**Remote-control kit for excavators: left and right pedal actuator modules**

**Who needs it**
- Rental firms fit a remote-control kit to excavators for demolition and slope work. The kit still lacks the part that moves the two travel levers.
- Units change machines often. They get stepped on, kicked and hosed down.

**What it is**
- A left and a right bolt-on module. Each has one powered rotary output that moves a travel lever through the kit's lever pin.
- 100 pairs a year.

**What it must do**
- Output: 6.5 N m lasting, 9.8 N m peak, 180 degrees/s, 35 degrees each way.
- Hold a lever that pushes back with 49 N, 100 mm from the output's centre, for 10 minutes.
- Distance from output to pin varies by up to 70 mm between machines and through the stroke. No machine-specific parts.
- With power cut, the lever's own spring returns it to neutral within 0.5 s.

**What it must survive**
- A 1,000 N foot on top.
- 250 N by hand on the moving output, at the farthest pin position.
- Rain, mud, oily boots; IP65 to IEC 60529.

**What it must fit**
- Flat floor adapter under the whole module, with four M6 threads, 38.5 x 42 mm apart; 10 mm of sideways adjustment.
- Lever pin: 18.8 mm diameter.
- Cable plug: MIL-DTL-5015, size 14S, six contacts: 24 V, CAN, enable line, shield.
- 140 W for the pair at rated load.

**Size and mass**
- Each module within 220 x 150 x 120 mm, moving output and cable plug aside.
- Pair under 4.5 kg, so one fitter carries both.

**Service and cost**
- Repair in the renter's workshop with hand tools. Left and right share spares wherever possible.
- Works cost: EUR 1,800 a pair.

---

**1. What the lever and the people around it ask**

The lever's 49 N at 100 mm is 4.9 N m. Four loads size the rest:
- Pin at the far end of its range, which I set at 123.5 mm: 49 N x 0.1235 m = 6.05 N m.
- At speed: 6.5 N m x 3.14 rad/s = 20 W at the output.
- A hand: 250 N x 0.1235 m = 31 N m, three times the drive's peak. This sizes arm, stops and bracket.
- A foot: 1,000 N, which must not pass through the gears.

**2. Meeting a pin that is never in the same place**

A link rod between crank and lever would need its length set for each machine, and adds two joints that wear. Instead the crank arm has a 19 mm slot in which the 18.8 mm pin slides. The pin's centre can lie 46 to 123.5 mm out, a range of 77.5 mm.

The slot leaves two rails, 4 mm wide and 10 mm thick. With 250 N at its end, each rail bends with 125 N x 38.75 mm / 25.8 mm³ = 188 MPa, chamfers taken off. The pull and push between the rails add about 11 MPa. That is 0.7 of the yield of 6061-T6 but 0.4 of that of 7075-T6, so I take the latter, hard anodised because the pin slides on it.

**3. Gearing that a spring can turn backwards**

A single-start worm would give the ratio in one stage, but it can lock the lever at full travel when power fails. I take a bought planetary gear motor: 81 to 1, 72% efficient, with a flat 24 V, 60 W brushless motor.
- Lasting: 0.112 N m x 81 x 0.72 = 6.5 N m at 2.9 A. A ratio of 64 would give 5.2 N m, too little.
- Peak: 4.4 A gives 9.9 N m. The shaft seal's drag takes about 0.14 N m off both.
- Speed: 180 degrees/s is 2,430 rpm at the motor. At rated torque, 60 W allows about 5,100 rpm.

There is no brake, since it would hold the machine in motion after a fault. Turning the drive back takes an estimated 0.8 to 1.2 N m, or up to 12 N at a pin 100 mm out.

**4. One line from arm to motor**

The motor could lie beside the output, which shortens the module but needs another gear or belt stage with its own bearings. In line, the module is 198 mm long, so the extra stage buys nothing. A slender motor 60 mm long instead of 22 mm would make it 236 mm; hence the flat one.

The axis lies 56 mm above the floor. At its lower stop, 15 degrees below level, the arm's tip clears the floor by 10.5 mm.

**5. Keeping the arm's load out of the reducer**

Two sealed 6805 bearings, 18 mm apart between centres, carry the shaft. The arm's middle lies 26 mm ahead of the front one, so 250 N loads that bearing with 250 x 44 / 18 = 611 N. Pushed along the shaft instead, at the slot's end, it loads each bearing with 31 N m / 0.018 m = 1.7 kN. The static rating is near 2.9 kN.

An Oldham coupling with a bronze slider takes 0.3 mm of offset, so little but torque reaches the reducer. A rigid sleeve would make the reducer's bearings fight the output's.

A ring magnet between the bearings turns with the shaft and is read by a Hall sensor above it. Play in gears and coupling therefore stays out of the angle reading.

**6. Stops that don't push on the bearings**

Two opposite wings on the shaft meet two sectors in the bracket at 45 degrees each way. As both bear at once, their forces form a pure couple. Each wing bears mainly on some 20 mm² inside its buffer, 16.4 mm from the axis. At 31 N m that is 15.5 / 0.0164 = 945 N, or 47 MPa. Polyurethane buffers meet the wings 3.5 degrees earlier.

**7. Metal carries, plastic covers**

Torque goes from reducer and stops through a 6061-T6 bracket into a 10 mm base plate. The shells see none of it. Ribs stiffen the lid under the step, and a saddle hangs 0.3 mm above the bracket, so a foot bends the lid slightly and then stands on metal.

The plate is aluminium too: in steel the pair would gain about 1.0 kg and pass 4.5 kg.

**8. One drive for both sides**

The right module holds the left one's drive, turned half round. The arm fits its shaft at each third of a turn, which gives the right angle on either side. Only the four shells are handed; the seam cord and the supply loom run another way on each side.

At 100 of each a year, moulds for four shells would weigh heavily on the EUR 1,800. They are printed in PA12 and painted. The tread is the same on both sides, so one simple rubber mould serves 200 a year.

**9. Water, current and cables**

- A lip seal closes the shaft, and an O-ring with 23% squeeze closes the housing. A soft sponge cord closes the seam, and gaskets lie under connector and sole. A membrane vent evens the pressure.
- The drive board lies under the gear motor. A thermal pad leads its heat through an aluminium carrier and metal spacers to the plate.
- The enable line acts without the microcontroller: when it drops, the bridge sleeps and a resistor damps the lever's return.
- Three looms run from connector to board, board to motor and board to angle sensor. None crosses the moving joint, and one tie holds all three on the reducer.

**Making**

- Base plate, arm and bracket: milled. The bracket's two pilots, stops and sole come from one set-up, so they agree.
- Housing, shaft, sleeve, slider and coupling hub: turned, then milled. Bearing seats are cut in one chucking.
- Shells: nylon powder printing, 3 mm walls, 0.3 mm play at the lip. Floor and lid screws clamp through metal sleeves, since nylon creeps.
- Tread: compression moulded nitrile rubber, which stands oil.
- Board carrier, nut plate and gaskets: cut from sheet by laser.
- Drive board and sensor board: etched, placed, reflowed and lacquered.
- Bought: gear motor, bearings, seals, magnet, connector, pins and screws.

**Assembly and service**

1. Press the rear bearing on the shaft; add index pin, sleeve with magnet, front bearing and circlip.
2. Slide this spindle into the housing; fit seal, O-ring and sensor board.
3. Screw the gear motor, with its coupling hub, to the bracket. Press in the buffers, lay in the slider and add the output unit.
4. Fit connector and vent to the lower shell. Screw it to the plate with spacers and carrier, then fit the drive board.
5. Lower the drive onto its dowels and bolt it from below. Plug in and tie the looms.
6. Lay the seam cord, bed its ends in sealant, and screw on the lid from below.
7. Fit the arm with three screws.

The shaft seal needs only the arm off. Opening the lid means taking the module off the machine, because its screws enter from below. I accept that for a step without screw heads.

**Check against the brief**

- 6.5 and 9.8 N m: just missed by calculation, 6.4 and 9.77 N m behind the seal. The current limits must rise by about 2%, if the winding's heat allows, or else the ratio must; the gear motor's maker has to confirm the 72%.
- 180 degrees/s: met, 2,430 rpm of the motor's 5,100.
- 35 degrees each way: met; buffers at 41.5, metal at 45.
- 49 N lever: met at 100 mm. At the slot's far end the lasting torque still allows the pin to bear 19 degrees askew. Ten minutes of holding: heat to be tested.
- 70 mm of pin distance: met, 77.5 mm.
- Return within 0.5 s: missed for levers with a weak spring, and to be tested on every machine. I ask for 20 N of centring preload at a pin 100 mm out; a weaker lever may not come home, and the machine would drive on. Before release, loss of power or enable must also shut off the excavator's travel hydraulics, so that the tracks stop even with a lever held away from neutral. Which valve does this on each excavator, and how the kit's controller switches it, has to be worked out; the model doesn't have this shut-off.
- 1,000 N foot: to be tested, above all far from the saddle. Kicks: not shown; the printed walls need an impact test, in the cold too.
- 250 N by hand: arm, bearings and stops hold by calculation. If the drive resists at peak current, the coupling sees about 0.17 N m x 81 / 0.61 = 22.6 N m. Slider and reducer are to be tested at that, and the arm's screws and pins on the shaft at 31 N m.
- IP65: to be tested. The weak spot is the rear seam, 32.5 mm behind the lid's screws.
- Floor adapter: met, slots 38.5 x 42 mm apart with 12 mm of adjustment. Pin and plug: met, a 19 mm slot for 18.8 mm and a six-pin 14S receptacle.
- 140 W: met. At rated torque and full speed the two outputs ask 2 x 20.4 W / 0.72 = 57 W, plus the losses in motors and boards. Short peaks can take more.
- Size: met, 198 x 130 x 107.5 mm.
- Mass: met by estimate, about 4.0 kg.
- Hand tools: met, with pre-assembled spares. Arm, shaft seal, boards and gear motor change with hand tools, and a lid once opened needs fresh sealant at the cord's ends. Loose bearings would ask for a press, and a bare connector for soldering. So the spindle is stocked with its bearings pressed on, and the connector with its loom soldered on; the loom's plug, 14.6 mm across its corners, passes the shell's 19.6 mm hole. Shells, base plate, bearing housing and board carrier are stocked with their pressed and glued pieces in. All these spares cost more than bare parts.
- Shared spares: met; only the shells, the run of the seam cord and the spare connector with its loom differ, as the right module needs a longer loom.
- EUR 1,800: not costed; prices for gear motor, shells and machined parts have to be gathered before release. Printed shells, one drive for both sides and a bought gear motor serve it.

design.py (build123d, millimetres) builds the pieces and their assembly, and ends with product, the parts list, where each made piece names the folder of its shop programs. Its other words: bodies: what moves as one, the first standing still; joins: how the copies of a body hold; joints: a tree, each at 0 in the pose drawn; flexible: thin and springy; stops: copies that meet at the end of a range; couples: gears, screws, belts and cables; cables: drawn only; order: each copy with the way it comes from, and how far; show: about six seconds of the product at work; stands: false if it is held, hung or bolted down; mounted: what a wall, door or bench holds; bends: pressed aside as the other moves; carries: the load of its use; yearly: how many are made in a year; spec: the ratings, loads, sizes and flows of such a product; drives: what moves each axis; tools: tool points with their payload; unit: two parts of one bought reducer or screw. Part 1 of 2:

FILE: design.py
"""Pedal actuators of a remote-control kit for excavators: a left and a right pod, each with one servo-driven slotted crank.

A pod's own frame has x along the axis from the free end of its base plate, y to the rear and z up.
The right pod has the left one's drive, turned half round, in mirrored shells.
"""

import functools
import math

from build123d import *


# ---- The pair
LEFT, RIGHT = 1, -1
HANDS = (LEFT, RIGHT)
RIGHT_AT = (462, -60)  # the free end of the right plate
AXIS_Z = 56
ARM_ANGLE = {LEFT: 34, RIGHT: 37}  # above the level, leaning to the rear
NEUTRAL, STROKE, SWING = 30, 35, 45  # middle of the travel, the way to each side in work, and to each stop
RATIO = 81

# ---- Threads and edges
PITCH = {2.5: 0.45, 3: 0.5, 4: 0.7, 5: 0.8}
CLEAR = {2.5: 2.9, 3: 3.4, 4: 4.5, 5: 5.5}
LEAD = 0.4  # lead-in of bores, spigots and shaft ends
FIT_PLAY, PRESS = 0.02, 0.02  # of pilots and sliding pins; holes for pressed pins are reamed under size
REAM_STOCK = 0.2
POINT = math.tan(math.radians(31))  # height of a drill's point over its radius
SCREWS = {"Hub screw": (3, 20, "cap"), "Reducer screw": (4, 12, "cap"), "Housing screw": (4, 25, "cap"), "Foot screw": (5, 12, "cap"),
          "Floor screw": (4, 12, "button"), "Shell screw": (4, 16, "cap"), "Connector screw": (3, 12, "cap"), "Board screw": (3, 6, "button"),
          "Sensor screw": (2.5, 5, "cap"), "Set screw": (3, 3, "set")}  # stainless A4-80, all set with medium threadlocker
SEALS = {3: (3.1, 6.4, 1.2), 4: (4.5, 7, 1), 5: (5.7, 9, 1)}  # bonded seals under the screws that pass a wall: bore, outside, thickness

# ---- Base plate
PLATE_L, PLATE_W, PLATE_T, PLATE_R = 180, 60, 10, 3
SLOTS = [(x, y) for x in (16, 54.5) for y in (-21, 21)]
SLOT_TRAVEL, SLOT_W, RECESS_W, RECESS_DEEP = 12, 6.6, 11, 6  # for M6 socket screws, ISO 4762
MARK_AT, MARK_D = (11, 0), 3
FOOT_SCREWS = [(x, y) for x in (95.5, 111.5) for y in (-13, 13)]  # M5
FOOT_BORE_D, FOOT_BORE_DEEP = 9.5, 6.5
FOOT_DOWELS, DOWEL_D, DOWEL_L, PLATE_DOWEL_DEEP = [(103.5, -19.5), (103.5, 19.5)], 4, 12, 6
FLOOR_X0, FLOOR_X1 = 83, 167
FLOOR_DOWELS = [(FLOOR_X0, 0), (FLOOR_X1, 0)]  # they centre the shell's collar on the drive
FLOOR_SCREWS = [(FLOOR_X0, -19), (FLOOR_X0, 19)]  # M4
CARRIER_SCREWS = [(x, y) for x in (129, FLOOR_X1) for y in (-15, 15)]  # M4
FLOOR_TAP_DEEP, FLOOR_DRILL_DEEP = 7.1, 8.2  # blind, so that no water rises through them

# ---- Skin: the end profile in (y, z), and its ends
POD_X0, POD_X1 = 68, 198
POD_MID = (POD_X0 + POD_X1) / 2
ARCH_Y, ARCH_Z, ARCH_R = 35, -17.5, 125
ARCH_FRONT, ARCH_REAR = -45, 6.3  # degrees from upright
TOE, HEEL, SHOULDER = (-40, PLATE_T), (54.5, PLATE_T), (75.5, 73)
FRONT_BULGE, REAR_BULGE, BACK_BULGE = (-52.8, 41), (66.5, 38), (64.5, 92)
CORNER_R = (9, 13, 9, 5, 7)  # toe, heel, shoulder, ridge, brow
BEVEL_L, BEVEL_IN = 5, 3.5
FIELD_IN, FIELD_DEEP = 6.5, 0.6
BOSS_X, BOSS_R, FLARE_MID, FLARE_FOOT = 64, 31.5, (67, 34), (69, 39)  # round the output, (x, radius)
SEAM_KINK, SEAM_SLOPE = 39, 25  # level at the axis up to this y, then rising
REVEAL = 0.8  # the shadow line along the seam

# ---- Tread: places are (distance from the pod's middle, degrees on the arch)
TREAD_LEAN, TREAD_T, TREAD_GAP = -19.5, 4.5, 0.8
TREAD_EDGE = [(0, 2, 12), (22, 0.7, 40), (57.5, 2.1, 1.5), (57.5, -1.4, 2), (45, -6.5, 5), (43.7, -13, 40), (43.7, -27, 40),
              (45.3, -34, 5), (57.5, -37.8, 2), (57.5, -41, 1.5), (22, -42.4, 40), (0, -40.8, 12)]  # with each corner's radius
GROOVE_FIRST, GROOVE_STEP, GROOVES = -4.6, -7.35, 5
GROOVE_WAVE = [(0, 0), (22, -2.6), (46, -0.2), (62, 0.8)]  # mm off the straight
GROOVE_W, GROOVE_FLOOR, GROOVE_DEEP = 4.6, 0.8, 1.5
SPLIT_W, SPLIT_DEEP = 0.9, 1.9
SCOOP_IN, SCOOP_SLOPE, SCOOP_DEEP = 46.5, 3, 2
SCOOP_ENDS = [((46.5, -7.3), (60, -2)), ((46.5, -33), (60, -37.2))]

# ---- Inside the shells
WALL, ARCH_WALL = 3, 7.5
RIM_X, RIM_FRONT, RIM_REAR, RIM_R, RIM_H = 7.2, -47.2, 67.5, 6, 5  # inner edge of the flange at the seam
LIP_T, LIP_H, PRINT_PLAY = 1.4, 2, 0.3
CORD_D, CORD_X, CORD_FRONT, CORD_REAR, CORD_BEND = 3, 4.2, -50.2, 70.5, 9  # sponge, soft enough for the rear wall's span
CORD_GROOVE_W, CORD_GROOVE_DEEP = 3.8, 2.1  # squeezes the cord 30%
CORD_KINK = 2  # the cord's radius where the lid presses it into the seam's kink
SEALANT_L, CORD_SHORT = 8, 3  # sealant fills the groove where the cord ends short of the O-ring
COLLAR_L, COLLAR_BORE = 11.5, 52.6  # round the bearing housing; squeezes its O-ring 23%
FRONT_POST, REAR_POST = (49, -37), (53, 38)  # (distance from the pod's middle, y); the rear ones join the seam's flange, clear of the solder cups
POSTS = [(POD_MID + way * u, y) for way in (-1, 1) for u, y in (FRONT_POST, REAR_POST)]
POST_D, POST_BORE, POST_GRIP = 13, 9.4, 8
LIMITER_D, LIMITER_HEAD_D, LIMITER_HEAD_T = 6.5, 9, 1  # the shell screws clamp through metal onto the inserts' heads, at 1.2 N m
INSERT_D, INSERT_L, INSERT_HEAD_D, INSERT_HEAD_T = 5.6, 8, 7, 1
RIB_T, RIB_H, RIB_XS, RIB_ANGLES = 3, 6, (125, 147, 169), (-29, -5)
GUSSET_XS, GUSSET_FRONT, GUSSET_REAR = (100, 136), -36, 44
SADDLE_T, SADDLE_W = 6, 44
SPACER_D, SPACER_BORE, SPACER_L, WASHER_D, WASHER_T = 8, 4.3, 5, 12, 1  # the floor screws clamp through metal
FLOOR_Z = PLATE_T + SPACER_L
FLOOR_DOWEL_PLAY = 0.2
VENT_AT, VENT_HOLE, VENT_D, VENT_T = (118, 40), 3, 12.7, 0.3  # under the rear overhang; it lets air through, but no water
GASKET_X0, GASKET_X1, GASKET_W, GASKET_T, GASKET_SEAT = 75, 177, 56, 3, 2  # closed-cell foam, squeezed 33%

# ---- Connector: MIL-DTL-5015, shell 14S, insert 6, with a 7/8-20 UNEF coupling thread
PORT_X, PORT_Y, PORT_Z, PORT_W = 173, 57.5, 37.5, 32
FLANGE_SQUARE, FLANGE_T, FLANGE_PITCH = 30.2, 3.2, 23
BARREL_D, BARREL_L, COUPLING_D, COUPLING_L, CUP_L = 19, 9, 22.2, 14.3, 5
PORT_HOLE, PORT_GASKET_T, PORT_GASKET_SEAT, NUT_PLATE_T = 19.6, 1, 0.8, 3.42  # 0.7 N m on the screws squeezes the gasket 20%

# ---- Crank arm, along the axis from the hub's face
HUB_X, HUB_D, HUB_L = 43, 31, 19
ARM_W, ARM_T, ARM_COVE, ARM_BLEND = 27, 10, 4, 7
ARM_EDGE, ARM_EDGE_FROM = 0.5, 21.5  # chamfer round hub, slot and flanks; on the flanks it starts clear of the cove
ARM_SLOT_W, ARM_SLOT_FROM, ARM_SLOT_TO = 19, 46, 123.5
HUB_PCD, HUB_HOLE, HUB_BORE_D, HUB_BORE_DEEP, HUB_VENT = 16, 7, 6.2, 3.3, 1.6
HUB_RECESS, HUB_DOWEL_D, HUB_DOWEL_L, HUB_DOWEL_DEEP = 2, 3, 10, 6
HUB_DOWEL_HOLE, HUB_SLOT_TRAVEL = 3.1, 0.6  # the recess centres the arm and one slot clocks it; two loose dowels take overloads

# ---- Output shaft and its bearings 6805
SHAFT_X0 = HUB_X + HUB_L - HUB_RECESS
LAND_D, LAND_X1, SHOULDER_D = 22, 71.8, 27
LAND_LEAD, LAND_LEAD_L = 0.5, 0.9  # the seal's lip rides up it at 30 degrees
BEARING_D, BEARING_OD, BEARING_W = 25, 37, 7
BEARING_XS, BEARING_SEAT = (75, 93), 37.01  # H7: the outer rings slide in
JOURNAL_D, REAR_JOURNAL_D = 25, 25.01  # js5 and k5: the rear bearing passes the front seat lightly
SHOULDER_X, END_FLOAT = BEARING_XS[1] + BEARING_W, 0.1
SHAFT_CLIP_D, SHAFT_CLIP_W, SHAFT_CLIP_T = 23.9, 1.3, 1.2  # groove and ring to DIN 471
HUB_TAP_DEEP, HUB_DRILL_DEEP, DOWEL_SEAT = 7.5, 9, 5
SOCKET_D, SOCKET_X0 = 18, 96.5  # room for the coupling's hub

# ---- Stops: two wings on the shaft swing in a pocket of the bracket
WING_X0, WING_X1, WING_R, WING_W, WING_ROOT = 101, 108, 23, 8, 3
POCKET_R, POCKET_CORNER, SECTOR_R, SECTOR_RELIEF = 26, 3, 15.5, 0.5
# The buffers meet the wings 3.5 degrees before the metal does. Two of them take the rotor's 0.22 J at full speed with about 11 N m.
BUFFER_D, BUFFER_HOLE, BUFFER_L, BUFFER_AT, BUFFER_PROUD = 6, 5.7, 6, 20, 1.2

# ---- Oldham coupling between the reducer and the output shaft: it takes 0.3 of offset
COUPLING_OD, DOG_L, SLIDER_BORE, SLIDER_T, SLIDER_GAP, SLIDER_PLAY = 26, 3, 18, 9.5, 0.25, 0.03
DOG_X = WING_X1 - DOG_L  # the roots of the wings are the shaft's dogs
SHAFT_X1, SLIDER_X = WING_X1, DOG_X + SLIDER_GAP
COUPLING_HUB_D, COUPLING_HUB_L, DOG_ROOT, SET_SCREW_AT = 16, 17, 1.3, 5
COUPLING_HUB_X = SLIDER_X + SLIDER_T + SLIDER_GAP - COUPLING_HUB_L
DRIVE_D, KEY_W, KEY_L, KEY_SEAT, KEYWAY_TO = 9, 3, 16, 1.8, 5.9  # DIN 6885
KEY_X = COUPLING_HUB_X + COUPLING_HUB_L / 2

# ---- Angle magnet and its sleeve, between the bearings and 3 clear of their steel
SLEEVE_X, SLEEVE_L = BEARING_XS[0] + BEARING_W, BEARING_XS[1] - BEARING_XS[0] - BEARING_W
SLEEVE_BORE, SLEEVE_FLANGE_D, SLEEVE_RELIEF = 25.05, 32, 0.5
MAGNET_D, MAGNET_BORE, MAGNET_T, MAGNET_SEAT = 35, 28, 5, 27.9
MAGNET_X = SLEEVE_X + (SLEEVE_L - MAGNET_T) / 2
INDEX_X, INDEX_D, INDEX_L, INDEX_SEAT, INDEX_SLOT = MAGNET_X + MAGNET_T, 2, 6, 3, 2.1  # one pin clocks sleeve and magnet: the poles lie level at neutral

# ---- Bearing housing, whose front is the disc round the hub
HOUSING_X0, HOUSING_X1, HOUSING_D, BODY_D = BOSS_X, SHOULDER_X + END_FLOAT, 52, 56
HOUSING_FLANGE_X, HOUSING_FLANGE_D, HOUSING_PCD, HOUSING_SCREW_ANGLE = 92.5, 62, 54, 70
RUN_OUT_D, RUN_OUT_W = 48, 4.15  # the flange's threads run out in this groove
SEAL_OD, SEAL_W, SEAL_DEEP, THROAT_D = 30, 7, 7.5, 26.5
ABUTMENT_D, CLIP_ROOM_X = 34, 73  # the shoulders touch the outer rings only
ORING_BORE, ORING_CORD, ORING_X, ORING_GROOVE_W = 48, 3, POD_X0 + CORD_X, 4.15  # in line with the seam cord
FLAT_X0, FLAT_Z, RELIEF_W, RELIEF_DEEP, RELIEF_R = 76.5, 22, 20, 1.4, 3.5  # seat of the sensor board, whose chip hangs in the relief
SENSOR_X, SENSOR_L, SENSOR_W, SENSOR_T, SENSOR_PITCH = (FLAT_X0 + HOUSING_FLANGE_X) / 2, 15, 35, 1, 28
SENSOR_TAP_DEEP, SENSOR_DRILL_DEEP = 4.7, 5.5
SENSOR_HOLE_D, SENSOR_SOCKET_AT = 2.7, (-3.5, 0)
CHANNEL_W, CHANNEL_FLOOR = 6, 23.4  # the sensor loom lies in it, through flange and bracket, 6 under the lid's saddle

# ---- Drive bracket
FOOT_X0, WALL_X0, POCKET_X1, WALL_X1 = 90, 97, 113, 117.5
FOOT_W, FOOT_H, WALL_R, FOOT_R = 48, 12, 33, 7
FOOT_TAP_DEEP, FOOT_DRILL_DEEP, FOOT_DOWEL_DEEP = 8.7, 10, 7
DOWEL_SLOT_TRAVEL, DOWEL_SLOT_DEEP = 1, 5  # a pilot or a round hole locates, and the slotted dowel only clocks

# ---- Gear motor
REDUCER_D, REDUCER_L, REDUCER_PCD, REDUCER_TAP = 42, 46, 35, 9
PILOT_D, PILOT_L, REDUCER_SHAFT_L = 28, 2, 20
MOTOR_D, MOTOR_L, MOTOR_BASE = 42, 22, 5
MOTOR_X = WALL_X1 + REDUCER_L
TAB_R, TAB_W = 31, 14

# ---- Drive board and its carrier, flat under the gear motor
CARRIER_L, CARRIER_W, CARRIER_T, CARRIER_HOLE = 70, 59, 2.28, 6
STANDOFF_D, STANDOFF_L = 4.2, 6
BOARD_W, BOARD_L, BOARD_T, BOARD_R, BOARD_X = 60, 68, 1.6, 2, 154
BOARD_Z = FLOOR_Z + STANDOFF_L
BOARD_HOLES, BOARD_HOLE_D = [(x, y) for x in (-25.5, 25.5) for y in (-30, 30)], 3.2
SUPPLY_AT, PHASES_AT, ANGLE_AT, BRIDGE_AT = (-25.7, -15.5), (25.7, -15.5), (25.5, 3.5), (10, -11)  # the plugs go in from above, beside the reducer
PAD_W, PAD_T = 18, 4.5  # squeezed 17%
MICROFIT_PITCH, MICROFIT_H, MICROFIT_MATED = 3, 9.9, 17.6
GH_H, GH_MATED = 4.2, 7.3

# ---- Looms, and the tie that holds all three on the reducer
POWER_LOOM_D, SENSOR_LOOM_D = 4, 3
TIE_X, TIE_W, TIE_T, TIE_HEAD, TIE_HEAD_AT = 153, 3.6, 1.1, 5, 60
TIED_SUPPLY, TIED_SENSOR, TIED_MOTOR = 0, 130, 180  # degrees round the axis

BASE = (Align.CENTER, Align.CENTER, Align.MIN)
TOP = (Align.CENTER, Align.CENTER, Align.MAX)


# ================================================================ Features
def polar(r, degrees):
    return r * math.cos(math.radians(degrees)), r * math.sin(math.radians(degrees))


def turned(outline):
    """A solid of revolution about z, from (diameter, z) round its half section."""
    with BuildPart(mode=Mode.PRIVATE) as solid:
        with BuildSketch(Plane.XZ):
            with BuildLine():
                Polyline(*[(d / 2, z) for d, z in outline], close=True)
            make_face()
        revolve(axis=Axis.Z)
    return solid.part


def blind_hole(d, deep, drill, drill_deep):
    """A tapped or reamed hole down from z = 0, with its drill's further depth and point."""
    return turned([(0, 0), (d, 0), (d, -deep), (drill, -deep), (drill, -drill_deep), (0, -drill_deep - drill / 2 * POINT)])


def arch(angle, r=ARCH_R):
    """(y, z) on the arched top."""
    return ARCH_Y + r * math.sin(math.radians(angle)), ARCH_Z + r * math.cos(math.radians(angle))


def on_arch(angle, x=POD_MID):
    """The plane that touches the arch at this angle, its y to the rear."""
    return Plane((x, *arch(angle)), x_dir=(1, 0, 0), z_dir=(0, *polar(1, 90 - angle)))


def under_arch(depth):
    """All that lies deeper than this under the arch."""
    return Solid.make_cylinder(ARCH_R - depth, POD_X1, Plane((POD_X0 / 2, ARCH_Y, ARCH_Z), x_dir=(0, 0, -1), z_dir=(1, 0, 0)))


def about_axis(x):
    """The plane across the output axis at x: its x points to the rear, its y up."""
    return Plane((x, 0, AXIS_Z), x_dir=(0, 1, 0), z_dir=(1, 0, 0))


def seam_line(over, front=-100, rear=100):
    """(y, z) at the front, the kink and the rear, at this distance over the parting of the shells."""
    kink, level = SEAM_KINK - over * math.tan(math.radians(SEAM_SLOPE / 2)), AXIS_Z + over
    return [(front, level), (kink, level), (rear, level + (rear - kink) * math.tan(math.radians(SEAM_SLOPE)))]


def seam_band(low, high):
    """The layer between two distances over the parting of the shells."""
    with BuildPart(mode=Mode.PRIVATE) as band:
        with BuildSketch(Plane.YZ):
            Polygon(*seam_line(low), *seam_line(high)[::-1], align=None)
        extrude(amount=POD_X1 + 10)
    return band.part


def plan(end, front, rear, radius, grow=0.0):
    """An upright prism on a rounded rectangle that keeps its distance from both ends of the pod."""
    with BuildPart(mode=Mode.PRIVATE) as prism:
        with BuildSketch():
            with Locations((POD_MID, (front + rear) / 2)):
                RectangleRounded(POD_X1 - POD_X0 - 2 * (end - grow), rear - front + 2 * grow, radius + grow)
        extrude(amount=2 * AXIS_Z)
    return prism.part


PORT = Plane((PORT_X, PORT_Y, PORT_Z), x_dir=(1, 0, 0), z_dir=(0, 1, 0))  # floor of the connector's recess


# ================================================================ Skin
@functools.cache
def profile(inset=0.0):
    """The pod's section: flat sole, leaning rear wall, back slope, long arch and bulging front."""
    ridge, brow = arch(ARCH_REAR), arch(ARCH_FRONT)
    with BuildSketch(mode=Mode.PRIVATE) as section:
        with BuildLine():
            Line(TOE, HEEL)
            ThreePointArc(HEEL, REAR_BULGE, SHOULDER)
            ThreePointArc(SHOULDER, BACK_BULGE, ridge)
            ThreePointArc(ridge, arch(TREAD_LEAN), brow)
            ThreePointArc(brow, FRONT_BULGE, TOE)
        make_face()
        if inset:
            offset(amount=-inset, kind=Kind.INTERSECTION)
        for corner, radius in zip((TOE, HEEL, SHOULDER, ridge, brow), CORNER_R):
            fillet(section.vertices().sort_by_distance((*corner, 0))[0], max(radius - inset, 1.5))
    return section.sketch


def hull(inset, end, bevel_l, bevel_in):
    """The section drawn along the pod, with a bevel round each end."""
    rows = [(POD_X0 + end, inset + bevel_in), (POD_X0 + end + bevel_l, inset), (POD_X1 - end - bevel_l, inset), (POD_X1 - end, inset + bevel_in)]
    return Solid.make_loft([(Plane.YZ.offset(x) * profile(i)).faces()[0].outer_wire() for x, i in rows], ruled=True)


def tread_edge(grow):
    """The tread's outline, on the plane that touches its middle."""
    half = [(u, ARCH_R * math.sin(math.radians(a - TREAD_LEAN)), r) for u, a, r in TREAD_EDGE]
    corners = half[::-1] + [(-u, v, r) for u, v, r in half[1:-1]]
    with BuildSketch(on_arch(TREAD_LEAN), mode=Mode.PRIVATE) as edge:
        Polygon(*[(u, v) for u, v, _ in corners], align=None)
        for u, v, radius in corners:
            fillet(edge.vertices().sort_by_distance((u, v, 0))[0], radius)
        offset(amount=grow)
    return edge.sketch


def tread_blank(grow):
    """The layer of the arch that the tread fills."""
    with BuildPart(mode=Mode.PRIVATE) as blank:
        extrude(tread_edge(grow), amount=20, both=True)
        add(under_arch(TREAD_T), mode=Mode.SUBTRACT)
    return blank.part


def scoop():
    """The hollow beside the tread's waist, at the blind end; its walls slope."""
    with BuildPart(mode=Mode.PRIVATE) as hollow:
        with BuildSketch(Plane((POD_MID, *arch(0)), x_dir=(1, 0, 0), z_dir=(0, -1, 0))):
            Polygon((SCOOP_IN - SCOOP_SLOPE, SCOOP_DEEP), (SCOOP_IN + SCOOP_SLOPE, -SCOOP_DEEP), (POD_X1 - POD_MID, -SCOOP_DEEP), (POD_X1 - POD_MID, SCOOP_DEEP), align=None)
        revolve(axis=Axis((0, ARCH_Y, ARCH_Z), (1, 0, 0)), revolution_arc=-ARCH_FRONT)
        for (inner, outer), way in zip(SCOOP_ENDS, (-1, 1)):
            a, b = (Vector(POD_MID + u, *arch(angle)) for u, angle in (inner, outer))
            foot = Vector(a.X, *arch(inner[1] + way * math.degrees(1.5 * SCOOP_SLOPE / ARCH_R), ARCH_R - SCOOP_DEEP))
            split(bisect_by=Plane(a, z_dir=(b - a).cross(foot - a) * way), keep=Keep.TOP)
    return hollow.part


@functools.cache
def skin():
    """The left pod's outer shape, as one solid."""
    with BuildPart(mode=Mode.PRIVATE) as pod:
        add(hull(0, 0, BEVEL_L, BEVEL_IN))
        for x, way in ((POD_X0, 1), (POD_X1, -1)):
            extrude(Plane.YZ.offset(x) * profile(FIELD_IN), amount=FIELD_DEEP, dir=(way, 0, 0), mode=Mode.SUBTRACT)
        with BuildSketch(Plane.XY.offset(AXIS_Z)):
            with BuildLine():
                ThreePointArc((BOSS_X, BOSS_R), FLARE_MID, FLARE_FOOT)
                Polyline(FLARE_FOOT, (FLARE_FOOT[0], 0), (BOSS_X, 0), (BOSS_X, BOSS_R))
            make_face()
        revolve(axis=Axis((0, 0, AXIS_Z), (1, 0, 0)))
        add(scoop(), mode=Mode.SUBTRACT)
        add(scoop().mirror(Plane.YZ.offset(POD_MID)), mode=Mode.SUBTRACT)
    return pod.part


@functools.cache
def room():
    """The room within the walls"""
    return hull(WALL, FIELD_DEEP + WALL, WALL, BEVEL_IN - 1) & under_arch(ARCH_WALL)


def filler():
    """Bosses and ribs end in the middle of the wall"""
    return hull(WALL / 2, WALL, WALL, BEVEL_IN - 1) & under_arch(TREAD_T + 1)


@functools.cache
def casing():
    """Both shells before they are parted: the hollow skin with its seam flange and the collar for the bearing housing."""
    with BuildPart(mode=Mode.PRIVATE) as hollow:
        add(room())
        add(seam_band(-RIM_H, RIM_H) - plan(RIM_X, RIM_FRONT, RIM_REAR, RIM_R), mode=Mode.SUBTRACT)
        with Locations(about_axis(BOSS_X)):
            Cylinder(BOSS_R, COLLAR_L, align=BASE, mode=Mode.SUBTRACT)
    with BuildPart(mode=Mode.PRIVATE) as shell:
        add(skin())
        add(hollow.part, mode=Mode.SUBTRACT)
    return shell.part


def housing_way():
    return Solid.make_cylinder(COLLAR_BORE / 2, 2 * COLLAR_L, about_axis(BOSS_X - 1))


# ================================================================ Shells and tread
@functools.cache
def make_lower_shell_left():
    with BuildPart() as inner:
        with Locations(*[(x, y, 0) for x, y in POSTS]):
            Cylinder(POST_D / 2, AXIS_Z, align=BASE)
        with Locations((POD_MID, 0, 0)):
            Box(POD_X1 - POD_X0, PLATE_W + WALL, FLOOR_Z, align=BASE)
        with Locations(VENT_AT):
            Cylinder(VENT_D / 2 + 1, FLOOR_Z, align=BASE)
        with Locations(PORT * Pos(WALL, 0, -WALL)):
            Box(PORT_W + 4 * WALL, PORT_W + 2 * WALL, PORT_W, align=BASE)
        for y, side in ((GUSSET_FRONT, Align.MAX), (GUSSET_REAR, Align.MIN)):
            with Locations(*[(x, y, 0) for x in GUSSET_XS]):
                Box(RIB_T, PLATE_W, AXIS_Z - RIM_H / 2, align=(Align.CENTER, side, Align.MIN))  # gussets carry a foot from the walls to the sole
        add(filler(), mode=Mode.INTERSECT)
    with BuildPart() as lip:  # locates the upper shell; it leaves room for the collar, the rear posts, and the board to go in
        rim = (RIM_X, RIM_FRONT, RIM_REAR, RIM_R)
        add((plan(*rim, -PRINT_PLAY) - plan(*rim, -PRINT_PLAY - LIP_T)) & seam_band(-1, LIP_H))
        add((plan(*rim, 1) - plan(*rim, -PRINT_PLAY - LIP_T)) & seam_band(1 - RIM_H, 0))
        Box(2 * POD_X1, 2 * (BOSS_R + 1), 2 * AXIS_Z, align=BASE, mode=Mode.SUBTRACT)
        with Locations((0, REAR_POST[1], 0)):
            Box(2 * POD_X1, POST_D + 2 * PRINT_PLAY, 2 * AXIS_Z, align=BASE, mode=Mode.SUBTRACT)
    with BuildPart() as shell:
        add(casing())
        add(seam_band(-2 * AXIS_Z, 0), mode=Mode.INTERSECT)
        add(inner.part)
        add(lip.part)
        # Groove for the seam cord
        cord = (CORD_X, CORD_FRONT, CORD_REAR, CORD_BEND)
        add((plan(*cord, CORD_GROOVE_W / 2) - plan(*cord, -CORD_GROOVE_W / 2)) & seam_band(-CORD_GROOVE_DEEP, 1), mode=Mode.SUBTRACT)
        add(reveal(), mode=Mode.SUBTRACT)
        add(housing_way(), mode=Mode.SUBTRACT)
        with BuildSketch(PORT):
            RectangleRounded(PORT_W, PORT_W, WALL)
        extrude(amount=PORT_W, mode=Mode.SUBTRACT)
        extrude(PORT * port_holes(), amount=-WALL, mode=Mode.SUBTRACT)
        # Gasket seat, window for the bracket, and holes for the spacers, the dowels and the vent in the sole
        with BuildSketch(Plane.XY.offset(PLATE_T)):
            add(gasket_edge(PRINT_PLAY))
        extrude(amount=GASKET_SEAT, mode=Mode.SUBTRACT)
        extrude(sole_holes(), amount=FLOOR_Z, mode=Mode.SUBTRACT)
        with Locations(VENT_AT):
            Cylinder(VENT_HOLE / 2, FLOOR_Z, align=BASE, mode=Mode.SUBTRACT)
        with Locations(*[(x, y, 0) for x, y in POSTS]):
            Cylinder(POST_BORE / 2, AXIS_Z - POST_GRIP, align=BASE, mode=Mode.SUBTRACT)
            Cylinder((LIMITER_D + PRINT_PLAY) / 2, AXIS_Z, align=BASE, mode=Mode.SUBTRACT)  # with room for the epoxy
    return shell.part


def reveal():
    """The shadow line at the seam; it runs out in the sunk fields."""
    with BuildPart(mode=Mode.PRIVATE) as line:
        add(seam_band(-REVEAL, 1))
        add(hull(REVEAL, FIELD_DEEP / 2, BEVEL_L, BEVEL_IN), mode=Mode.SUBTRACT)
        with Locations(about_axis(0)):
            Cylinder(FLARE_FOOT[1], POD_MID, align=BASE, mode=Mode.SUBTRACT)
    return line.part


@functools.cache
def make_upper_shell_left():
    with BuildPart() as inner:
        with Locations(*[(x, 0, 0) for x in RIB_XS]):
            Box(RIB_T, 4 * WALL_R + 2 * ARCH_Y, 2 * AXIS_Z, align=BASE)
        with Locations(*[on_arch(angle) for angle in RIB_ANGLES]):
            Box(POD_X1 - POD_X0, RIB_T, 3 * RIB_H, align=TOP)
        add(under_arch(ARCH_WALL + RIB_H), mode=Mode.SUBTRACT)
        with Locations(((WALL_X0 + WALL_X1) / 2, 0, AXIS_Z)):
            Box(SADDLE_T, SADDLE_W, AXIS_Z, align=BASE)  # a foot presses the saddle onto the bracket
        with Locations(about_axis(FLAT_X0)):
            Cylinder(WALL_R + PRINT_PLAY, WALL_X1 + 1 - FLAT_X0, align=BASE, mode=Mode.SUBTRACT)
        add(seam_band(-2 * AXIS_Z, RIM_H + 1), mode=Mode.SUBTRACT)
        with Locations(*[(x, y, AXIS_Z) for x, y in POSTS]):
            Cylinder(POST_D / 2, AXIS_Z, align=BASE)
        add(seam_band(-RIM_H, 0) - plan(RIM_X, RIM_FRONT, RIM_REAR, RIM_R, -PRINT_PLAY), mode=Mode.SUBTRACT)  # the lower flange rises beside the rear posts
        add(filler(), mode=Mode.INTERSECT)
    with BuildPart() as shell:
        add(casing())
        add(seam_band(0, 2 * AXIS_Z), mode=Mode.INTERSECT)
        add(inner.part)
        add(tread_blank(TREAD_GAP / 2), mode=Mode.SUBTRACT)
        add(housing_way(), mode=Mode.SUBTRACT)
        with Locations(*[(x, y, AXIS_Z) for x, y in POSTS]):
            Cylinder(INSERT_D / 2, INSERT_L + 2, align=BASE, mode=Mode.SUBTRACT)
            Cylinder(INSERT_HEAD_D / 2 + PRINT_PLAY, INSERT_HEAD_T, align=BASE, mode=Mode.SUBTRACT)
    return shell.part


def make_lower_shell_right():
    with BuildPart() as shell:
        add(make_lower_shell_left())
        mirror(about=Plane.XZ, mode=Mode.REPLACE)
    return shell.part


def make_upper_shell_right():
    with BuildPart() as shell:
        add(make_upper_shell_left())
        mirror(about=Plane.XZ, mode=Mode.REPLACE)
    return shell.part


def wave(width):
    """The outline of one wavy groove across the tread."""
    line = [(-u, v) for u, v in GROOVE_WAVE[:0:-1]] + GROOVE_WAVE
    with BuildSketch(mode=Mode.PRIVATE) as band:
        with BuildLine():
            front, rear = (Spline(*[(u, v + side * width / 2) for u, v in line]) for side in (-1, 1))
            Line(front @ 0, rear @ 0)
            Line(front @ 1, rear @ 1)
        make_face()
    return band.sketch


def make_tread():
    with BuildPart() as tread:
        add(tread_blank(-TREAD_GAP / 2))
        add(under_arch(0), mode=Mode.INTERSECT)
        for k in range(GROOVES):
            plane = on_arch(GROOVE_FIRST + k * GROOVE_STEP)
            loft([plane.offset(-GROOVE_DEEP) * wave(GROOVE_FLOOR), plane.offset(GROOVE_DEEP) * wave(2 * GROOVE_W - GROOVE_FLOOR)], ruled=True, mode=Mode.SUBTRACT)
        slice_ = Solid.make_box(SPLIT_W, 2 * ARCH_R, ARCH_R, Plane((POD_MID - SPLIT_W / 2, -ARCH_R, 0)))
        add(slice_ - under_arch(SPLIT_DEEP), mode=Mode.SUBTRACT)
    return tread.part


# ================================================================ Flat pieces
def gasket_edge(grow=0.0):
    with BuildSketch(mode=Mode.PRIVATE) as edge:
        with Locations(((GASKET_X0 + GASKET_X1) / 2, 0)):
            RectangleRounded(GASKET_X1 - GASKET_X0 + 2 * grow, GASKET_W + 2 * grow, PLATE_R + grow)
    return edge.sketch


def sole_holes():
    with BuildSketch(mode=Mode.PRIVATE) as holes:
        with Locations(((FOOT_X0 + WALL_X1) / 2, 0)):
            RectangleRounded(WALL_X1 - FOOT_X0 + 1, FOOT_W + 1, 0.5)
        with Locations(*FLOOR_SCREWS, *CARRIER_SCREWS):
            Circle(SPACER_D / 2 + PRINT_PLAY)
        with Locations(FLOOR_DOWELS[0]):
            Circle((DOWEL_D + FLOOR_DOWEL_PLAY) / 2)
        with Locations(FLOOR_DOWELS[1]):
            SlotCenterToCenter(DOWEL_SLOT_TRAVEL, DOWEL_D + FLOOR_DOWEL_PLAY)
    return holes.sketch


def port_holes(screw=CLEAR[3]):
    with BuildSketch(mode=Mode.PRIVATE) as holes:
        Circle(PORT_HOLE / 2)
        with GridLocations(FLANGE_PITCH, FLANGE_PITCH, 2, 2):
            Circle(screw / 2)
    return holes.sketch


def make_base_gasket():
    with BuildPart() as gasket:
        with BuildSketch():
            add(gasket_edge())
            add(sole_holes(), mode=Mode.SUBTRACT)
        extrude(amount=GASKET_T)
    return gasket.part


def make_connector_gasket():
    with BuildPart() as gasket:
        with BuildSketch():
            RectangleRounded(FLANGE_SQUARE, FLANGE_SQUARE, WALL)
            add(port_holes(), mode=Mode.SUBTRACT)
        extrude(amount=PORT_GASKET_T)
    return gasket.part


def make_nut_plate():
    with BuildPart() as plate:
        with BuildSketch():
            RectangleRounded(PORT_W, PORT_W, WALL)
            add(port_holes(3), mode=Mode.SUBTRACT)
        extrude(amount=NUT_PLATE_T)
    return plate.part


def carrier_blank():
    with BuildSketch(mode=Mode.PRIVATE) as blank:
        with Locations((BOARD_X, 0)):
            RectangleRounded(CARRIER_L, CARRIER_W, BOARD_R)
        with Locations(*CARRIER_SCREWS):
            Circle(CLEAR[4] / 2, mode=Mode.SUBTRACT)
        with Locations(FLOOR_DOWELS[1]):
            Circle(CARRIER_HOLE / 2, mode=Mode.SUBTRACT)
    return blank.sketch


STANDOFFS = [(BOARD_X + y, -x) for x, y in BOARD_HOLES]


def make_board_carrier():
    """Holds the shell's floor down and the drive board over it, and leads the board's heat through the spacers into the plate."""
    with BuildPart() as carrier:
        extrude(carrier_blank(), amount=CARRIER_T)
        with Locations(*STANDOFFS):
            Cylinder(STANDOFF_D / 2, CARRIER_T, align=BASE, mode=Mode.SUBTRACT)
    return carrier.part


def make_drive_board():
    with BuildPart() as board:
        with BuildSketch():
            RectangleRounded(BOARD_W, BOARD_L, BOARD_R)
            with Locations(*BOARD_HOLES):
                Circle(BOARD_HOLE_D / 2, mode=Mode.SUBTRACT)
        extrude(amount=BOARD_T)
    return board.part


def make_sensor_board():
    with BuildPart() as board:
        with BuildSketch():
            RectangleRounded(SENSOR_L, SENSOR_W, BOARD_R)
            with GridLocations(0, SENSOR_PITCH, 1, 2):
                Circle(SENSOR_HOLE_D / 2, mode=Mode.SUBTRACT)
        extrude(amount=SENSOR_T)
    return board.part


# ================================================================ Machined pieces
def make_base_plate():
    with BuildPart() as plate:
        with BuildSketch():
            RectangleRounded(PLATE_L, PLATE_W, PLATE_R, align=(Align.MIN, Align.CENTER))
            with Locations(*SLOTS):
                SlotCenterToCenter(SLOT_TRAVEL, SLOT_W, mode=Mode.SUBTRACT)
            with Locations(MARK_AT):
                Circle(MARK_D / 2, mode=Mode.SUBTRACT)
        extrude(amount=PLATE_T)
        chamfer([edge for face in plate.faces().filter_by(Axis.Z) for edge in face.outer_wire().edges()], LEAD)
        with BuildSketch(Plane.XY.offset(PLATE_T)):
            with Locations(*SLOTS):
                SlotCenterToCenter(SLOT_TRAVEL, RECESS_W)
        extrude(amount=-RECESS_DEEP, mode=Mode.SUBTRACT)
        with Locations(*[Location((x, y, 0), (180, 0, 0)) for x, y in FOOT_SCREWS]):
            CounterBoreHole(CLEAR[5] / 2, FOOT_BORE_D / 2, FOOT_BORE_DEEP)
        with Locations(*[(x, y, PLATE_T) for x, y in FLOOR_SCREWS + CARRIER_SCREWS]):
            add(blind_hole(4, FLOOR_TAP_DEEP, 4 - PITCH[4], FLOOR_DRILL_DEEP), mode=Mode.SUBTRACT)
        with Locations(*[(x, y, PLATE_T) for x, y in FOOT_DOWELS + FLOOR_DOWELS]):
            add(blind_hole(DOWEL_D - PRESS, PLATE_DOWEL_DEEP, DOWEL_D - REAM_STOCK, PLATE_DOWEL_DEEP + 1), mode=Mode.SUBTRACT)
    return plate.part


def arm_outline():
    with BuildSketch(mode=Mode.PRIVATE) as outline:
        Circle(HUB_D / 2)
        with Locations((ARM_SLOT_TO / 2, 0)):
            SlotCenterToCenter(ARM_SLOT_TO, ARM_W)
        fillet(outline.vertices().filter_by_position(Axis.X, 1, HUB_D / 2), ARM_BLEND)
    return outline.sketch


def arm_slot():
    with BuildSketch(mode=Mode.PRIVATE) as slot:
        with Locations(((ARM_SLOT_FROM + ARM_SLOT_TO) / 2, 0)):
            SlotCenterToCenter(ARM_SLOT_TO - ARM_SLOT_FROM, ARM_SLOT_W)
    return slot.sketch


def flank_chamfers():
    """The slivers that come off the four long edges of the arm and round its tip."""
    with BuildPart(mode=Mode.PRIVATE) as slivers:
        with BuildLine(Plane.XY.offset(HUB_L / 2)) as flanks:
            Line((ARM_EDGE_FROM, ARM_W / 2), (ARM_SLOT_TO, ARM_W / 2))
            CenterArc((ARM_SLOT_TO, 0), ARM_W / 2, 90, -180)
            Line((ARM_SLOT_TO, -ARM_W / 2), (ARM_EDGE_FROM, -ARM_W / 2))
        with BuildSketch(Plane.YZ.offset(ARM_EDGE_FROM)):
            with Locations(*[(ARM_W / 2, (HUB_L + way * ARM_T) / 2) for way in (-1, 1)]):
                RegularPolygon(ARM_EDGE, 4)
        sweep(path=flanks.wire())
    return slivers.part


HUB_SCREWS = [polar(HUB_PCD / 2, angle) for angle in (60, 180, 300)]  # from the arm's line
HUB_DOWELS = [polar(HUB_PCD / 2, angle) for angle in (0, 120, 240)]


def hub_slot():
    with BuildSketch(mode=Mode.PRIVATE) as slot:
        with Locations(HUB_DOWELS[0]):
            SlotCenterToCenter(HUB_SLOT_TRAVEL, HUB_DOWEL_D + FIT_PLAY)
    return slot.sketch


def make_crank_arm():
    """The hub's face lies on z = 0, and the arm points along x. It fits the shaft each third of a turn, so it serves both hands."""
    step, reach = (HUB_L - ARM_T) / 2, ARM_SLOT_TO + ARM_W
    with BuildPart() as arm:
        extrude(arm_outline(), amount=HUB_L)
        with BuildSketch(Plane.XZ) as relief:
            with Locations((HUB_D / 2, step - HUB_L), (HUB_D / 2, HUB_L - step)):
                Rectangle(reach, HUB_L, align=(Align.MIN, Align.MIN))
            fillet(relief.vertices().group_by(Axis.X)[0], ARM_COVE)
        revolve(axis=Axis.Z, mode=Mode.SUBTRACT)
        extrude(arm_slot(), amount=HUB_L, mode=Mode.SUBTRACT)
        chamfer(arm.edges(Select.LAST).filter_by(Plane.XY), ARM_EDGE)
        add(flank_chamfers(), mode=Mode.SUBTRACT)
        for z, way in ((0, 1), (HUB_L, -1)):
            add(turned([(HUB_D - 2 * ARM_EDGE, z), (HUB_D + 2 * ARM_EDGE, z), (HUB_D + 2 * ARM_EDGE, z + 2 * way * ARM_EDGE)]), mode=Mode.SUBTRACT)
        with BuildSketch():
            Circle(HUB_HOLE / 2)
            with Locations(*HUB_DOWELS):
                Circle(HUB_VENT / 2)
        extrude(amount=HUB_L, mode=Mode.SUBTRACT)
        with Locations(*[Location((x, y, 0), (180, 0, 0)) for x, y in HUB_SCREWS]):
            CounterBoreHole(CLEAR[3] / 2, HUB_BORE_D / 2, HUB_BORE_DEEP)
        seat = HUB_L - HUB_RECESS
        add(turned([(0, seat), (LAND_D, seat), (LAND_D, HUB_L - LEAD), (LAND_D + 2 * LEAD, HUB_L), (0, HUB_L)]), mode=Mode.SUBTRACT)
        extrude(Plane.XY.offset(seat) * hub_slot(), amount=-HUB_DOWEL_DEEP, mode=Mode.SUBTRACT)
        with Locations(*[(x, y, seat) for x, y in HUB_DOWELS[1:]]):
            Cylinder(HUB_DOWEL_HOLE / 2, HUB_DOWEL_DEEP, align=TOP, mode=Mode.SUBTRACT)
    return arm.part


SHAFT_SCREWS = [polar(HUB_PCD / 2, NEUTRAL + angle) for angle in (60, 180, 300)]  # with the shaft at mid travel
SHAFT_DOWELS = [polar(HUB_PCD / 2, NEUTRAL + angle) for angle in (0, 120, 240)]


def winged(core, reach, root, turn=0):
    """A round core with a bar across it, blended into it."""
    with BuildSketch(mode=Mode.PRIVATE) as section:
        Circle(core / 2)
        Rectangle(2 * reach, WING_W, rotation=turn)
        fillet(section.vertices().sort_by_distance((0, 0, 0))[:4], root)
    return section.sketch


def make_output_shaft():
    """z runs along the pod's x; at mid travel y points up."""
    land, clip = LAND_D - FIT_PLAY, BEARING_XS[0] - SHAFT_CLIP_W
    with BuildPart() as shaft:
        add(turned([(0, SHAFT_X0), (land - 2 * LAND_LEAD, SHAFT_X0), (land, SHAFT_X0 + LAND_LEAD_L), (land, LAND_X1), (JOURNAL_D - LEAD, LAND_X1), (JOURNAL_D, LAND_X1 + LEAD),
                    (JOURNAL_D, clip), (SHAFT_CLIP_D, clip), (SHAFT_CLIP_D, BEARING_XS[0]), (JOURNAL_D, BEARING_XS[0]),
                    (JOURNAL_D, BEARING_XS[1] - LEAD), (REAR_JOURNAL_D, BEARING_XS[1]), (REAR_JOURNAL_D, SHOULDER_X), (SHOULDER_D, SHOULDER_X), (SHOULDER_D, WING_X0), (0, WING_X0)]))
        with BuildSketch(Plane.XY.offset(WING_X0)):
            add(winged(SHOULDER_D, WING_R, WING_ROOT))
            Circle(WING_R, mode=Mode.INTERSECT)
        extrude(amount=DOG_X - WING_X0)
        with BuildSketch(Plane.XY.offset(DOG_X)):
            Circle(WING_R)
            Rectangle(2 * WING_R, WING_W, mode=Mode.INTERSECT)
        extrude(amount=DOG_L)
        with Locations((0, 0, SHAFT_X1)):
            Cylinder(SOCKET_D / 2, SHAFT_X1 - SOCKET_X0, align=TOP, mode=Mode.SUBTRACT)
        with Locations(Location((JOURNAL_D / 2, 0, INDEX_X), (0, 90, 0))):
            add(blind_hole(INDEX_D - PRESS, INDEX_SEAT, INDEX_D - REAM_STOCK, INDEX_SEAT + 1), mode=Mode.SUBTRACT)
        with Locations(*[Location((x, y, SHAFT_X0), (180, 0, 0)) for x, y in SHAFT_SCREWS]):
            add(blind_hole(3, HUB_TAP_DEEP, 3 - PITCH[3], HUB_DRILL_DEEP), mode=Mode.SUBTRACT)
        with Locations(*[Location((x, y, SHAFT_X0), (180, 0, 0)) for x, y in SHAFT_DOWELS]):
            add(blind_hole(HUB_DOWEL_D - PRESS, DOWEL_SEAT, HUB_DOWEL_D - REAM_STOCK, DOWEL_SEAT + 1), mode=Mode.SUBTRACT)
    return shaft.part


def make_magnet_sleeve():
    """Spaces the inner rings, and keeps the magnet off the steel."""
    shoulder, back = INDEX_X - SLEEVE_X, SLEEVE_L - SLEEVE_RELIEF
    with BuildPart() as sleeve:
        add(turned([(SLEEVE_BORE, 0), (MAGNET_SEAT - LEAD, 0), (MAGNET_SEAT, LEAD), (MAGNET_SEAT, shoulder), (SLEEVE_FLANGE_D, shoulder), (SLEEVE_FLANGE_D, back),
                    (MAGNET_SEAT, back), (MAGNET_SEAT, SLEEVE_L), (SLEEVE_BORE + LEAD, SLEEVE_L), (SLEEVE_BORE, SLEEVE_L - LEAD)]))
        with Locations((0, 0, shoulder - INDEX_SLOT / 2)):
            Box(SLEEVE_FLANGE_D, INDEX_SLOT, SLEEVE_L, align=(Align.MIN, Align.CENTER, Align.MIN), mode=Mode.SUBTRACT)
    return sleeve.part


def make_coupling_slider():
    """Slides one way on the shaft's dogs, and across that on the hub's; greased for life."""
    with BuildPart() as slider:
        add(make_sleeve(COUPLING_OD, SLIDER_BORE, 0, SLIDER_T))
        Box(2 * COUPLING_OD, WING_W + SLIDER_PLAY, DOG_L, align=BASE, mode=Mode.SUBTRACT)
        with Locations((0, 0, SLIDER_T)):
            Box(WING_W + SLIDER_PLAY, 2 * COUPLING_OD, DOG_L, align=TOP, mode=Mode.SUBTRACT)
    return slider.part


def make_coupling_hub():
    """Keyed on the reducer's shaft; it reaches through the slider into the output shaft, and touches neither with its barrel."""
    with BuildPart() as hub:
        add(turned([(0, 0), (COUPLING_HUB_D - 2 * LEAD, 0), (COUPLING_HUB_D, LEAD), (COUPLING_HUB_D, COUPLING_HUB_L), (0, COUPLING_HUB_L)]))
        with BuildSketch(Plane.XY.offset(COUPLING_HUB_L)):
            add(winged(COUPLING_HUB_D, COUPLING_OD / 2, DOG_ROOT, 90))
            Circle(COUPLING_OD / 2, mode=Mode.INTERSECT)
        extrude(amount=-DOG_L)
        with Locations((0, 0, COUPLING_HUB_L)):
            CounterSinkHole(DRIVE_D / 2, DRIVE_D / 2 + LEAD, COUPLING_HUB_L, 90)
        Box(KEYWAY_TO, KEY_W, COUPLING_HUB_L, align=(Align.MIN, Align.CENTER, Align.MIN), mode=Mode.SUBTRACT)
        with Locations(Location((0, 0, SET_SCREW_AT), (0, -90, 0))):
            Cylinder(3 / 2, COUPLING_HUB_D, align=BASE, mode=Mode.SUBTRACT)
    return hub.part


HOUSING_SCREWS = [polar(HOUSING_PCD / 2, angle + side * HOUSING_SCREW_ANGLE) for angle in (0, 180) for side in (-1, 1)]
HOUSING_DOWEL = (0, -HOUSING_PCD / 2)
REDUCER_SCREWS = [polar(REDUCER_PCD / 2, angle) for angle in range(45, 360, 90)]

def make_bearing_housing():
    """z runs along the pod's x, and y points up."""
    flange, groove0, groove1 = HOUSING_FLANGE_D - FIT_PLAY, ORING_X - ORING_GROOVE_W / 2, ORING_X + ORING_GROOVE_W / 2
    seal_x, run_out = HOUSING_X0 + SEAL_DEEP, HOUSING_FLANGE_X - RUN_OUT_W
    with BuildPart() as housing:
        add(turned([(SEAL_OD + LEAD, HOUSING_X0), (HOUSING_D - 2 * LEAD, HOUSING_X0), (HOUSING_D, HOUSING_X0 + LEAD),
                    (HOUSING_D, groove0), (ORING_BORE, groove0), (ORING_BORE, groove1), (HOUSING_D, groove1),
                    (HOUSING_D, FLAT_X0), (BODY_D, FLAT_X0), (BODY_D, run_out), (RUN_OUT_D, run_out), (RUN_OUT_D, HOUSING_FLANGE_X),
                    (flange, HOUSING_FLANGE_X), (flange, HOUSING_X1 - LEAD), (flange - 2 * LEAD, HOUSING_X1),
                    (BEARING_SEAT + 2 * LEAD, HOUSING_X1), (BEARING_SEAT, HOUSING_X1 - LEAD), (BEARING_SEAT, BEARING_XS[0]),
                    (ABUTMENT_D, BEARING_XS[0]), (ABUTMENT_D, CLIP_ROOM_X), (THROAT_D, CLIP_ROOM_X), (THROAT_D, seal_x), (SEAL_OD, seal_x), (SEAL_OD, HOUSING_X0 + 1.5 * LEAD)]))
        with Locations((0, FLAT_Z, FLAT_X0)):
            Box(BODY_D, BODY_D, HOUSING_FLANGE_X - FLAT_X0, align=(Align.CENTER, Align.MIN, Align.MIN), mode=Mode.SUBTRACT)
        with BuildSketch(Plane.ZX.offset(FLAT_Z)):
            with Locations((SENSOR_X, 0)):
                RectangleRounded(HOUSING_FLANGE_X - FLAT_X0, RELIEF_W, RELIEF_R)
        extrude(amount=-RELIEF_DEEP, mode=Mode.SUBTRACT)
        with Locations((0, CHANNEL_FLOOR, HOUSING_FLANGE_X)):
            Box(CHANNEL_W, BODY_D, HOUSING_X1 - HOUSING_FLANGE_X, align=(Align.CENTER, Align.MIN, Align.MIN), mode=Mode.SUBTRACT)
        with Locations(*[Location((side * SENSOR_PITCH / 2, FLAT_Z, SENSOR_X), (-90, 0, 0)) for side in (-1, 1)]):
            add(blind_hole(2.5, SENSOR_TAP_DEEP, 2.5 - PITCH[2.5], SENSOR_DRILL_DEEP), mode=Mode.SUBTRACT)
        with Locations(*[(x, y, HOUSING_X1) for x, y in HOUSING_SCREWS]):
            Hole(4 / 2, HOUSING_X1 - HOUSING_FLANGE_X)
        with Locations((*HOUSING_DOWEL, HOUSING_X1)):
            Hole((DOWEL_D - PRESS) / 2, HOUSING_X1 - HOUSING_FLANGE_X)
    return housing.part


def bracket_outline():
    """Seen along the axis, about the axis: a round head on a foot."""
    sole = PLATE_T - AXIS_Z
    with BuildSketch(mode=Mode.PRIVATE) as outline:
        Circle(WALL_R)
        with Locations((0, sole)):
            Rectangle(FOOT_W, -sole, align=(Align.CENTER, Align.MIN))
        fillet(outline.vertices().filter_by_position(Axis.Y, sole + 1, -1), FOOT_R)
    return outline.sketch


def channel():
    with BuildSketch(mode=Mode.PRIVATE) as notch:
        with Locations((0, WALL_R)):
            SlotOverall(2 * (WALL_R - CHANNEL_FLOOR), CHANNEL_W, rotation=90)
    return notch.sketch


def stop_pocket(corner=POCKET_CORNER):
    """The room that the wings sweep; the sector above it and the one below are the stops."""
    apex = WING_W / 2 / math.cos(math.radians(SWING))
    with BuildSketch(mode=Mode.PRIVATE) as pocket:
        Circle(POCKET_R)
        for side in (-1, 1):
            x, y = polar(2 * POCKET_R, SWING)
            Polygon((0, side * apex), (side * x, side * (apex + y)), (-side * x, side * (apex + y)), align=None, mode=Mode.SUBTRACT)
        fillet(pocket.vertices().filter_by(lambda vertex: abs(vertex.Y) > SECTOR_R), corner)
        Circle(SECTOR_R)
    return pocket.sketch


BUFFER_X1 = WING_X1 - (WING_X1 - WING_X0 - BUFFER_L) / 2
BUFFER_SEAT = Vector(BUFFER_AT, (WING_W + BUFFER_D) / 2 - BUFFER_PROUD).rotate(Axis.Z, SWING)
BUFFERS = [(x * BUFFER_SEAT.X, y * BUFFER_SEAT.Y) for x, y in ((1, 1), (-1, -1), (-1, 1), (1, -1))]


def dowel_slot(at, turn):
    with BuildSketch(mode=Mode.PRIVATE) as slot:
        with Locations(at):
            SlotCenterToCenter(DOWEL_SLOT_TRAVEL, DOWEL_D + FIT_PLAY, rotation=turn)
    return slot.sketch


def make_drive_bracket():
    """z runs along the pod's x, and y points up from the axis."""
    sole, seat = PLATE_T - AXIS_Z, Plane.XY.offset(HOUSING_X1)
    with BuildPart() as bracket:
        extrude(Plane.XY.offset(WALL_X0) * (bracket_outline() - channel()), amount=WALL_X1 - WALL_X0)
        with Locations((0, sole, FOOT_X0)):
            Box(FOOT_W, FOOT_H, WALL_X0 - FOOT_X0, align=(Align.CENTER, Align.MIN, Align.MIN))
        add(turned([(0, WALL_X0), (HOUSING_FLANGE_D + 2 * LEAD, WALL_X0), (HOUSING_FLANGE_D, WALL_X0 + LEAD), (HOUSING_FLANGE_D, HOUSING_X1),
                    (ABUTMENT_D, HOUSING_X1), (ABUTMENT_D, HOUSING_X1 + SECTOR_RELIEF), (PILOT_D, HOUSING_X1 + SECTOR_RELIEF),
                    (PILOT_D, WALL_X1 - LEAD), (PILOT_D + 2 * LEAD, WALL_X1), (0, WALL_X1)]), mode=Mode.SUBTRACT)
        extrude(seat * stop_pocket(), amount=POCKET_X1 - HOUSING_X1, mode=Mode.SUBTRACT)
        with Locations(*[(x, y, HOUSING_X1) for x, y in BUFFERS]):
            Cylinder(BUFFER_HOLE / 2, BUFFER_X1 - HOUSING_X1, align=BASE, mode=Mode.SUBTRACT)
        with Locations(*[(x, y, WALL_X1) for x, y in REDUCER_SCREWS + HOUSING_SCREWS]):
            Hole(CLEAR[4] / 2, WALL_X1 - HOUSING_X1)
        extrude(seat * dowel_slot(HOUSING_DOWEL, 90), amount=DOWEL_SLOT_DEEP, mode=Mode.SUBTRACT)
        with Locations(*[Location((y, sole, x), (90, 0, 0)) for x, y in FOOT_SCREWS]):
            add(blind_hole(5, FOOT_TAP_DEEP, 5 - PITCH[5], FOOT_DRILL_DEEP), mode=Mode.SUBTRACT)
        (x, y), slotted = FOOT_DOWELS
        with Locations(Location((y, sole, x), (90, 0, 0))):
            add(blind_hole(DOWEL_D + FIT_PLAY, FOOT_DOWEL_DEEP, DOWEL_D - REAM_STOCK, FOOT_DOWEL_DEEP + 1), mode=Mode.SUBTRACT)
        extrude(Plane.ZX.offset(sole) * dowel_slot(slotted, 90), amount=FOOT_DOWEL_DEEP, mode=Mode.SUBTRACT)
    return bracket.part


# ================================================================ Gear motor, bought as one unit
CARRIER_DEEP, SUN_D = 36, 8  # the planet carriers reach from the front face to the motor's pinion


def make_reducer_case():
    """The front face lies on z = 0, and the motor follows toward +z."""
    bore, room_d = DRIVE_D + 0.2, REDUCER_D - 8
    with BuildPart() as case:
        add(turned([(bore, -PILOT_L), (PILOT_D - 2 * LEAD, -PILOT_L), (PILOT_D - FIT_PLAY, LEAD - PILOT_L), (PILOT_D - FIT_PLAY, 0), (REDUCER_D - 1, 0), (REDUCER_D, 0.5),
                    (REDUCER_D, REDUCER_L), (SUN_D + 1, REDUCER_L), (SUN_D + 1, REDUCER_L - 3), (room_d, REDUCER_L - 3), (room_d, REDUCER_TAP + 3), (bore, REDUCER_TAP + 3)]))
        with BuildSketch(Plane.XY.offset(REDUCER_TAP + 2), Plane.XY.offset(REDUCER_L - 4)):
            Circle(REDUCER_D / 2)
            Circle(REDUCER_D / 2 - 0.4, mode=Mode.SUBTRACT)
        extrude(amount=0.5, mode=Mode.SUBTRACT)  # joints of front cover, ring gear and motor flange
        with Locations(*REDUCER_SCREWS):
            Cylinder(4 / 2, REDUCER_TAP, align=BASE, mode=Mode.SUBTRACT)
    return case.part


def make_reducer_output():
    d, carrier = DRIVE_D - FIT_PLAY, REDUCER_D - 9
    with BuildPart() as shaft:
        add(turned([(0, -REDUCER_SHAFT_L), (d - 2 * LEAD, -REDUCER_SHAFT_L), (d, LEAD - REDUCER_SHAFT_L), (d, REDUCER_TAP + 3.2), (carrier, REDUCER_TAP + 3.2),
                    (carrier, REDUCER_L - 3.2), (SUN_D + 1, REDUCER_L - 3.2), (SUN_D + 1, CARRIER_DEEP), (0, CARRIER_DEEP)]))
        with BuildSketch(Plane.YZ.offset(DRIVE_D / 2 - KEY_SEAT)):
            with Locations((0, KEY_X - WALL_X1)):
                SlotOverall(KEY_L, KEY_W, rotation=90)
        extrude(amount=KEY_W, mode=Mode.SUBTRACT)
    return shaft.part


def make_motor_stator():
    """Flange, closed case, tab for the leads, and the wound core."""
    can, core = MOTOR_D - 2, MOTOR_D - 11
    with BuildPart() as stator:
        add(turned([(4.1, 0), (MOTOR_D, 0), (MOTOR_D, MOTOR_L - 0.5), (MOTOR_D - 1, MOTOR_L), (0, MOTOR_L), (0, MOTOR_L - 1), (can, MOTOR_L - 1), (can, MOTOR_BASE),
                    (12, MOTOR_BASE), (12, MOTOR_BASE + 2), (core, MOTOR_BASE + 2), (core, MOTOR_L - 4.5), (4.1, MOTOR_L - 4.5)]))
        with Locations((-MOTOR_D / 2 + 2, 0, 0)):
            Box(TAB_R - MOTOR_D / 2 + 2, TAB_W, MOTOR_BASE, align=(Align.MAX, Align.CENTER, Align.MIN))
    return stator.part


def make_motor_rotor():
    """The magnet bell within the case, with its shaft and the sun pinion."""
    tip = CARRIER_DEEP - REDUCER_L + 0.5
    return turned([(0, tip), (SUN_D, tip), (SUN_D, -0.2), (4, -0.2), (4, MOTOR_L - 3.5), (MOTOR_D - 10, MOTOR_L - 3.5), (MOTOR_D - 10, MOTOR_BASE + 2),
                   (MOTOR_D - 6, MOTOR_BASE + 2), (MOTOR_D - 6, MOTOR_L - 2), (0, MOTOR_L - 2)])


# ================================================================ Other bought parts
def make_screw(d, length, head):
    """head: "cap" ISO 4762, "button" ISO 7380 or "set" ISO 4026."""
    key = {"cap": {2.5: 2, 3: 2.5, 4: 3, 5: 4}, "button": {3: 2, 4: 2.5}, "set": {3: 1.5}}[head][d]
    wide = {"cap": {2.5: 4.5, 3: 5.5, 4: 7, 5: 8.5}[d], "button": 1.9 * d, "set": d}[head]
    crown = {"cap": [(d, 0), (wide, 0), (wide, 0.9 * d), (wide - 0.2 * d, d), (0, d)],
             "button": [(d, 0), (wide, 0), (wide, 0.08 * d), (0.9 * wide, 0.22 * d), (0.7 * wide, 0.42 * d), (0.45 * wide, 0.55 * d), (0, 0.55 * d)],
             "set": [(wide, 0), (0, 0)]}[head]
    with BuildPart() as screw:
        add(turned([(0, -length), (0.76 * d, -length), (d, 0.12 * d - length), *crown]))
        with BuildSketch(Plane.XY.offset(crown[-1][1])):
            RegularPolygon(key / 2, 6, major_radius=False)
        extrude(amount=-0.45 * d, mode=Mode.SUBTRACT)
    return screw.part


def make_dowel(d, length):
    return turned([(0, 0), (0.8 * d, 0), (d, 0.1 * d), (d, length - 0.1 * d), (0.8 * d, length), (0, length)])
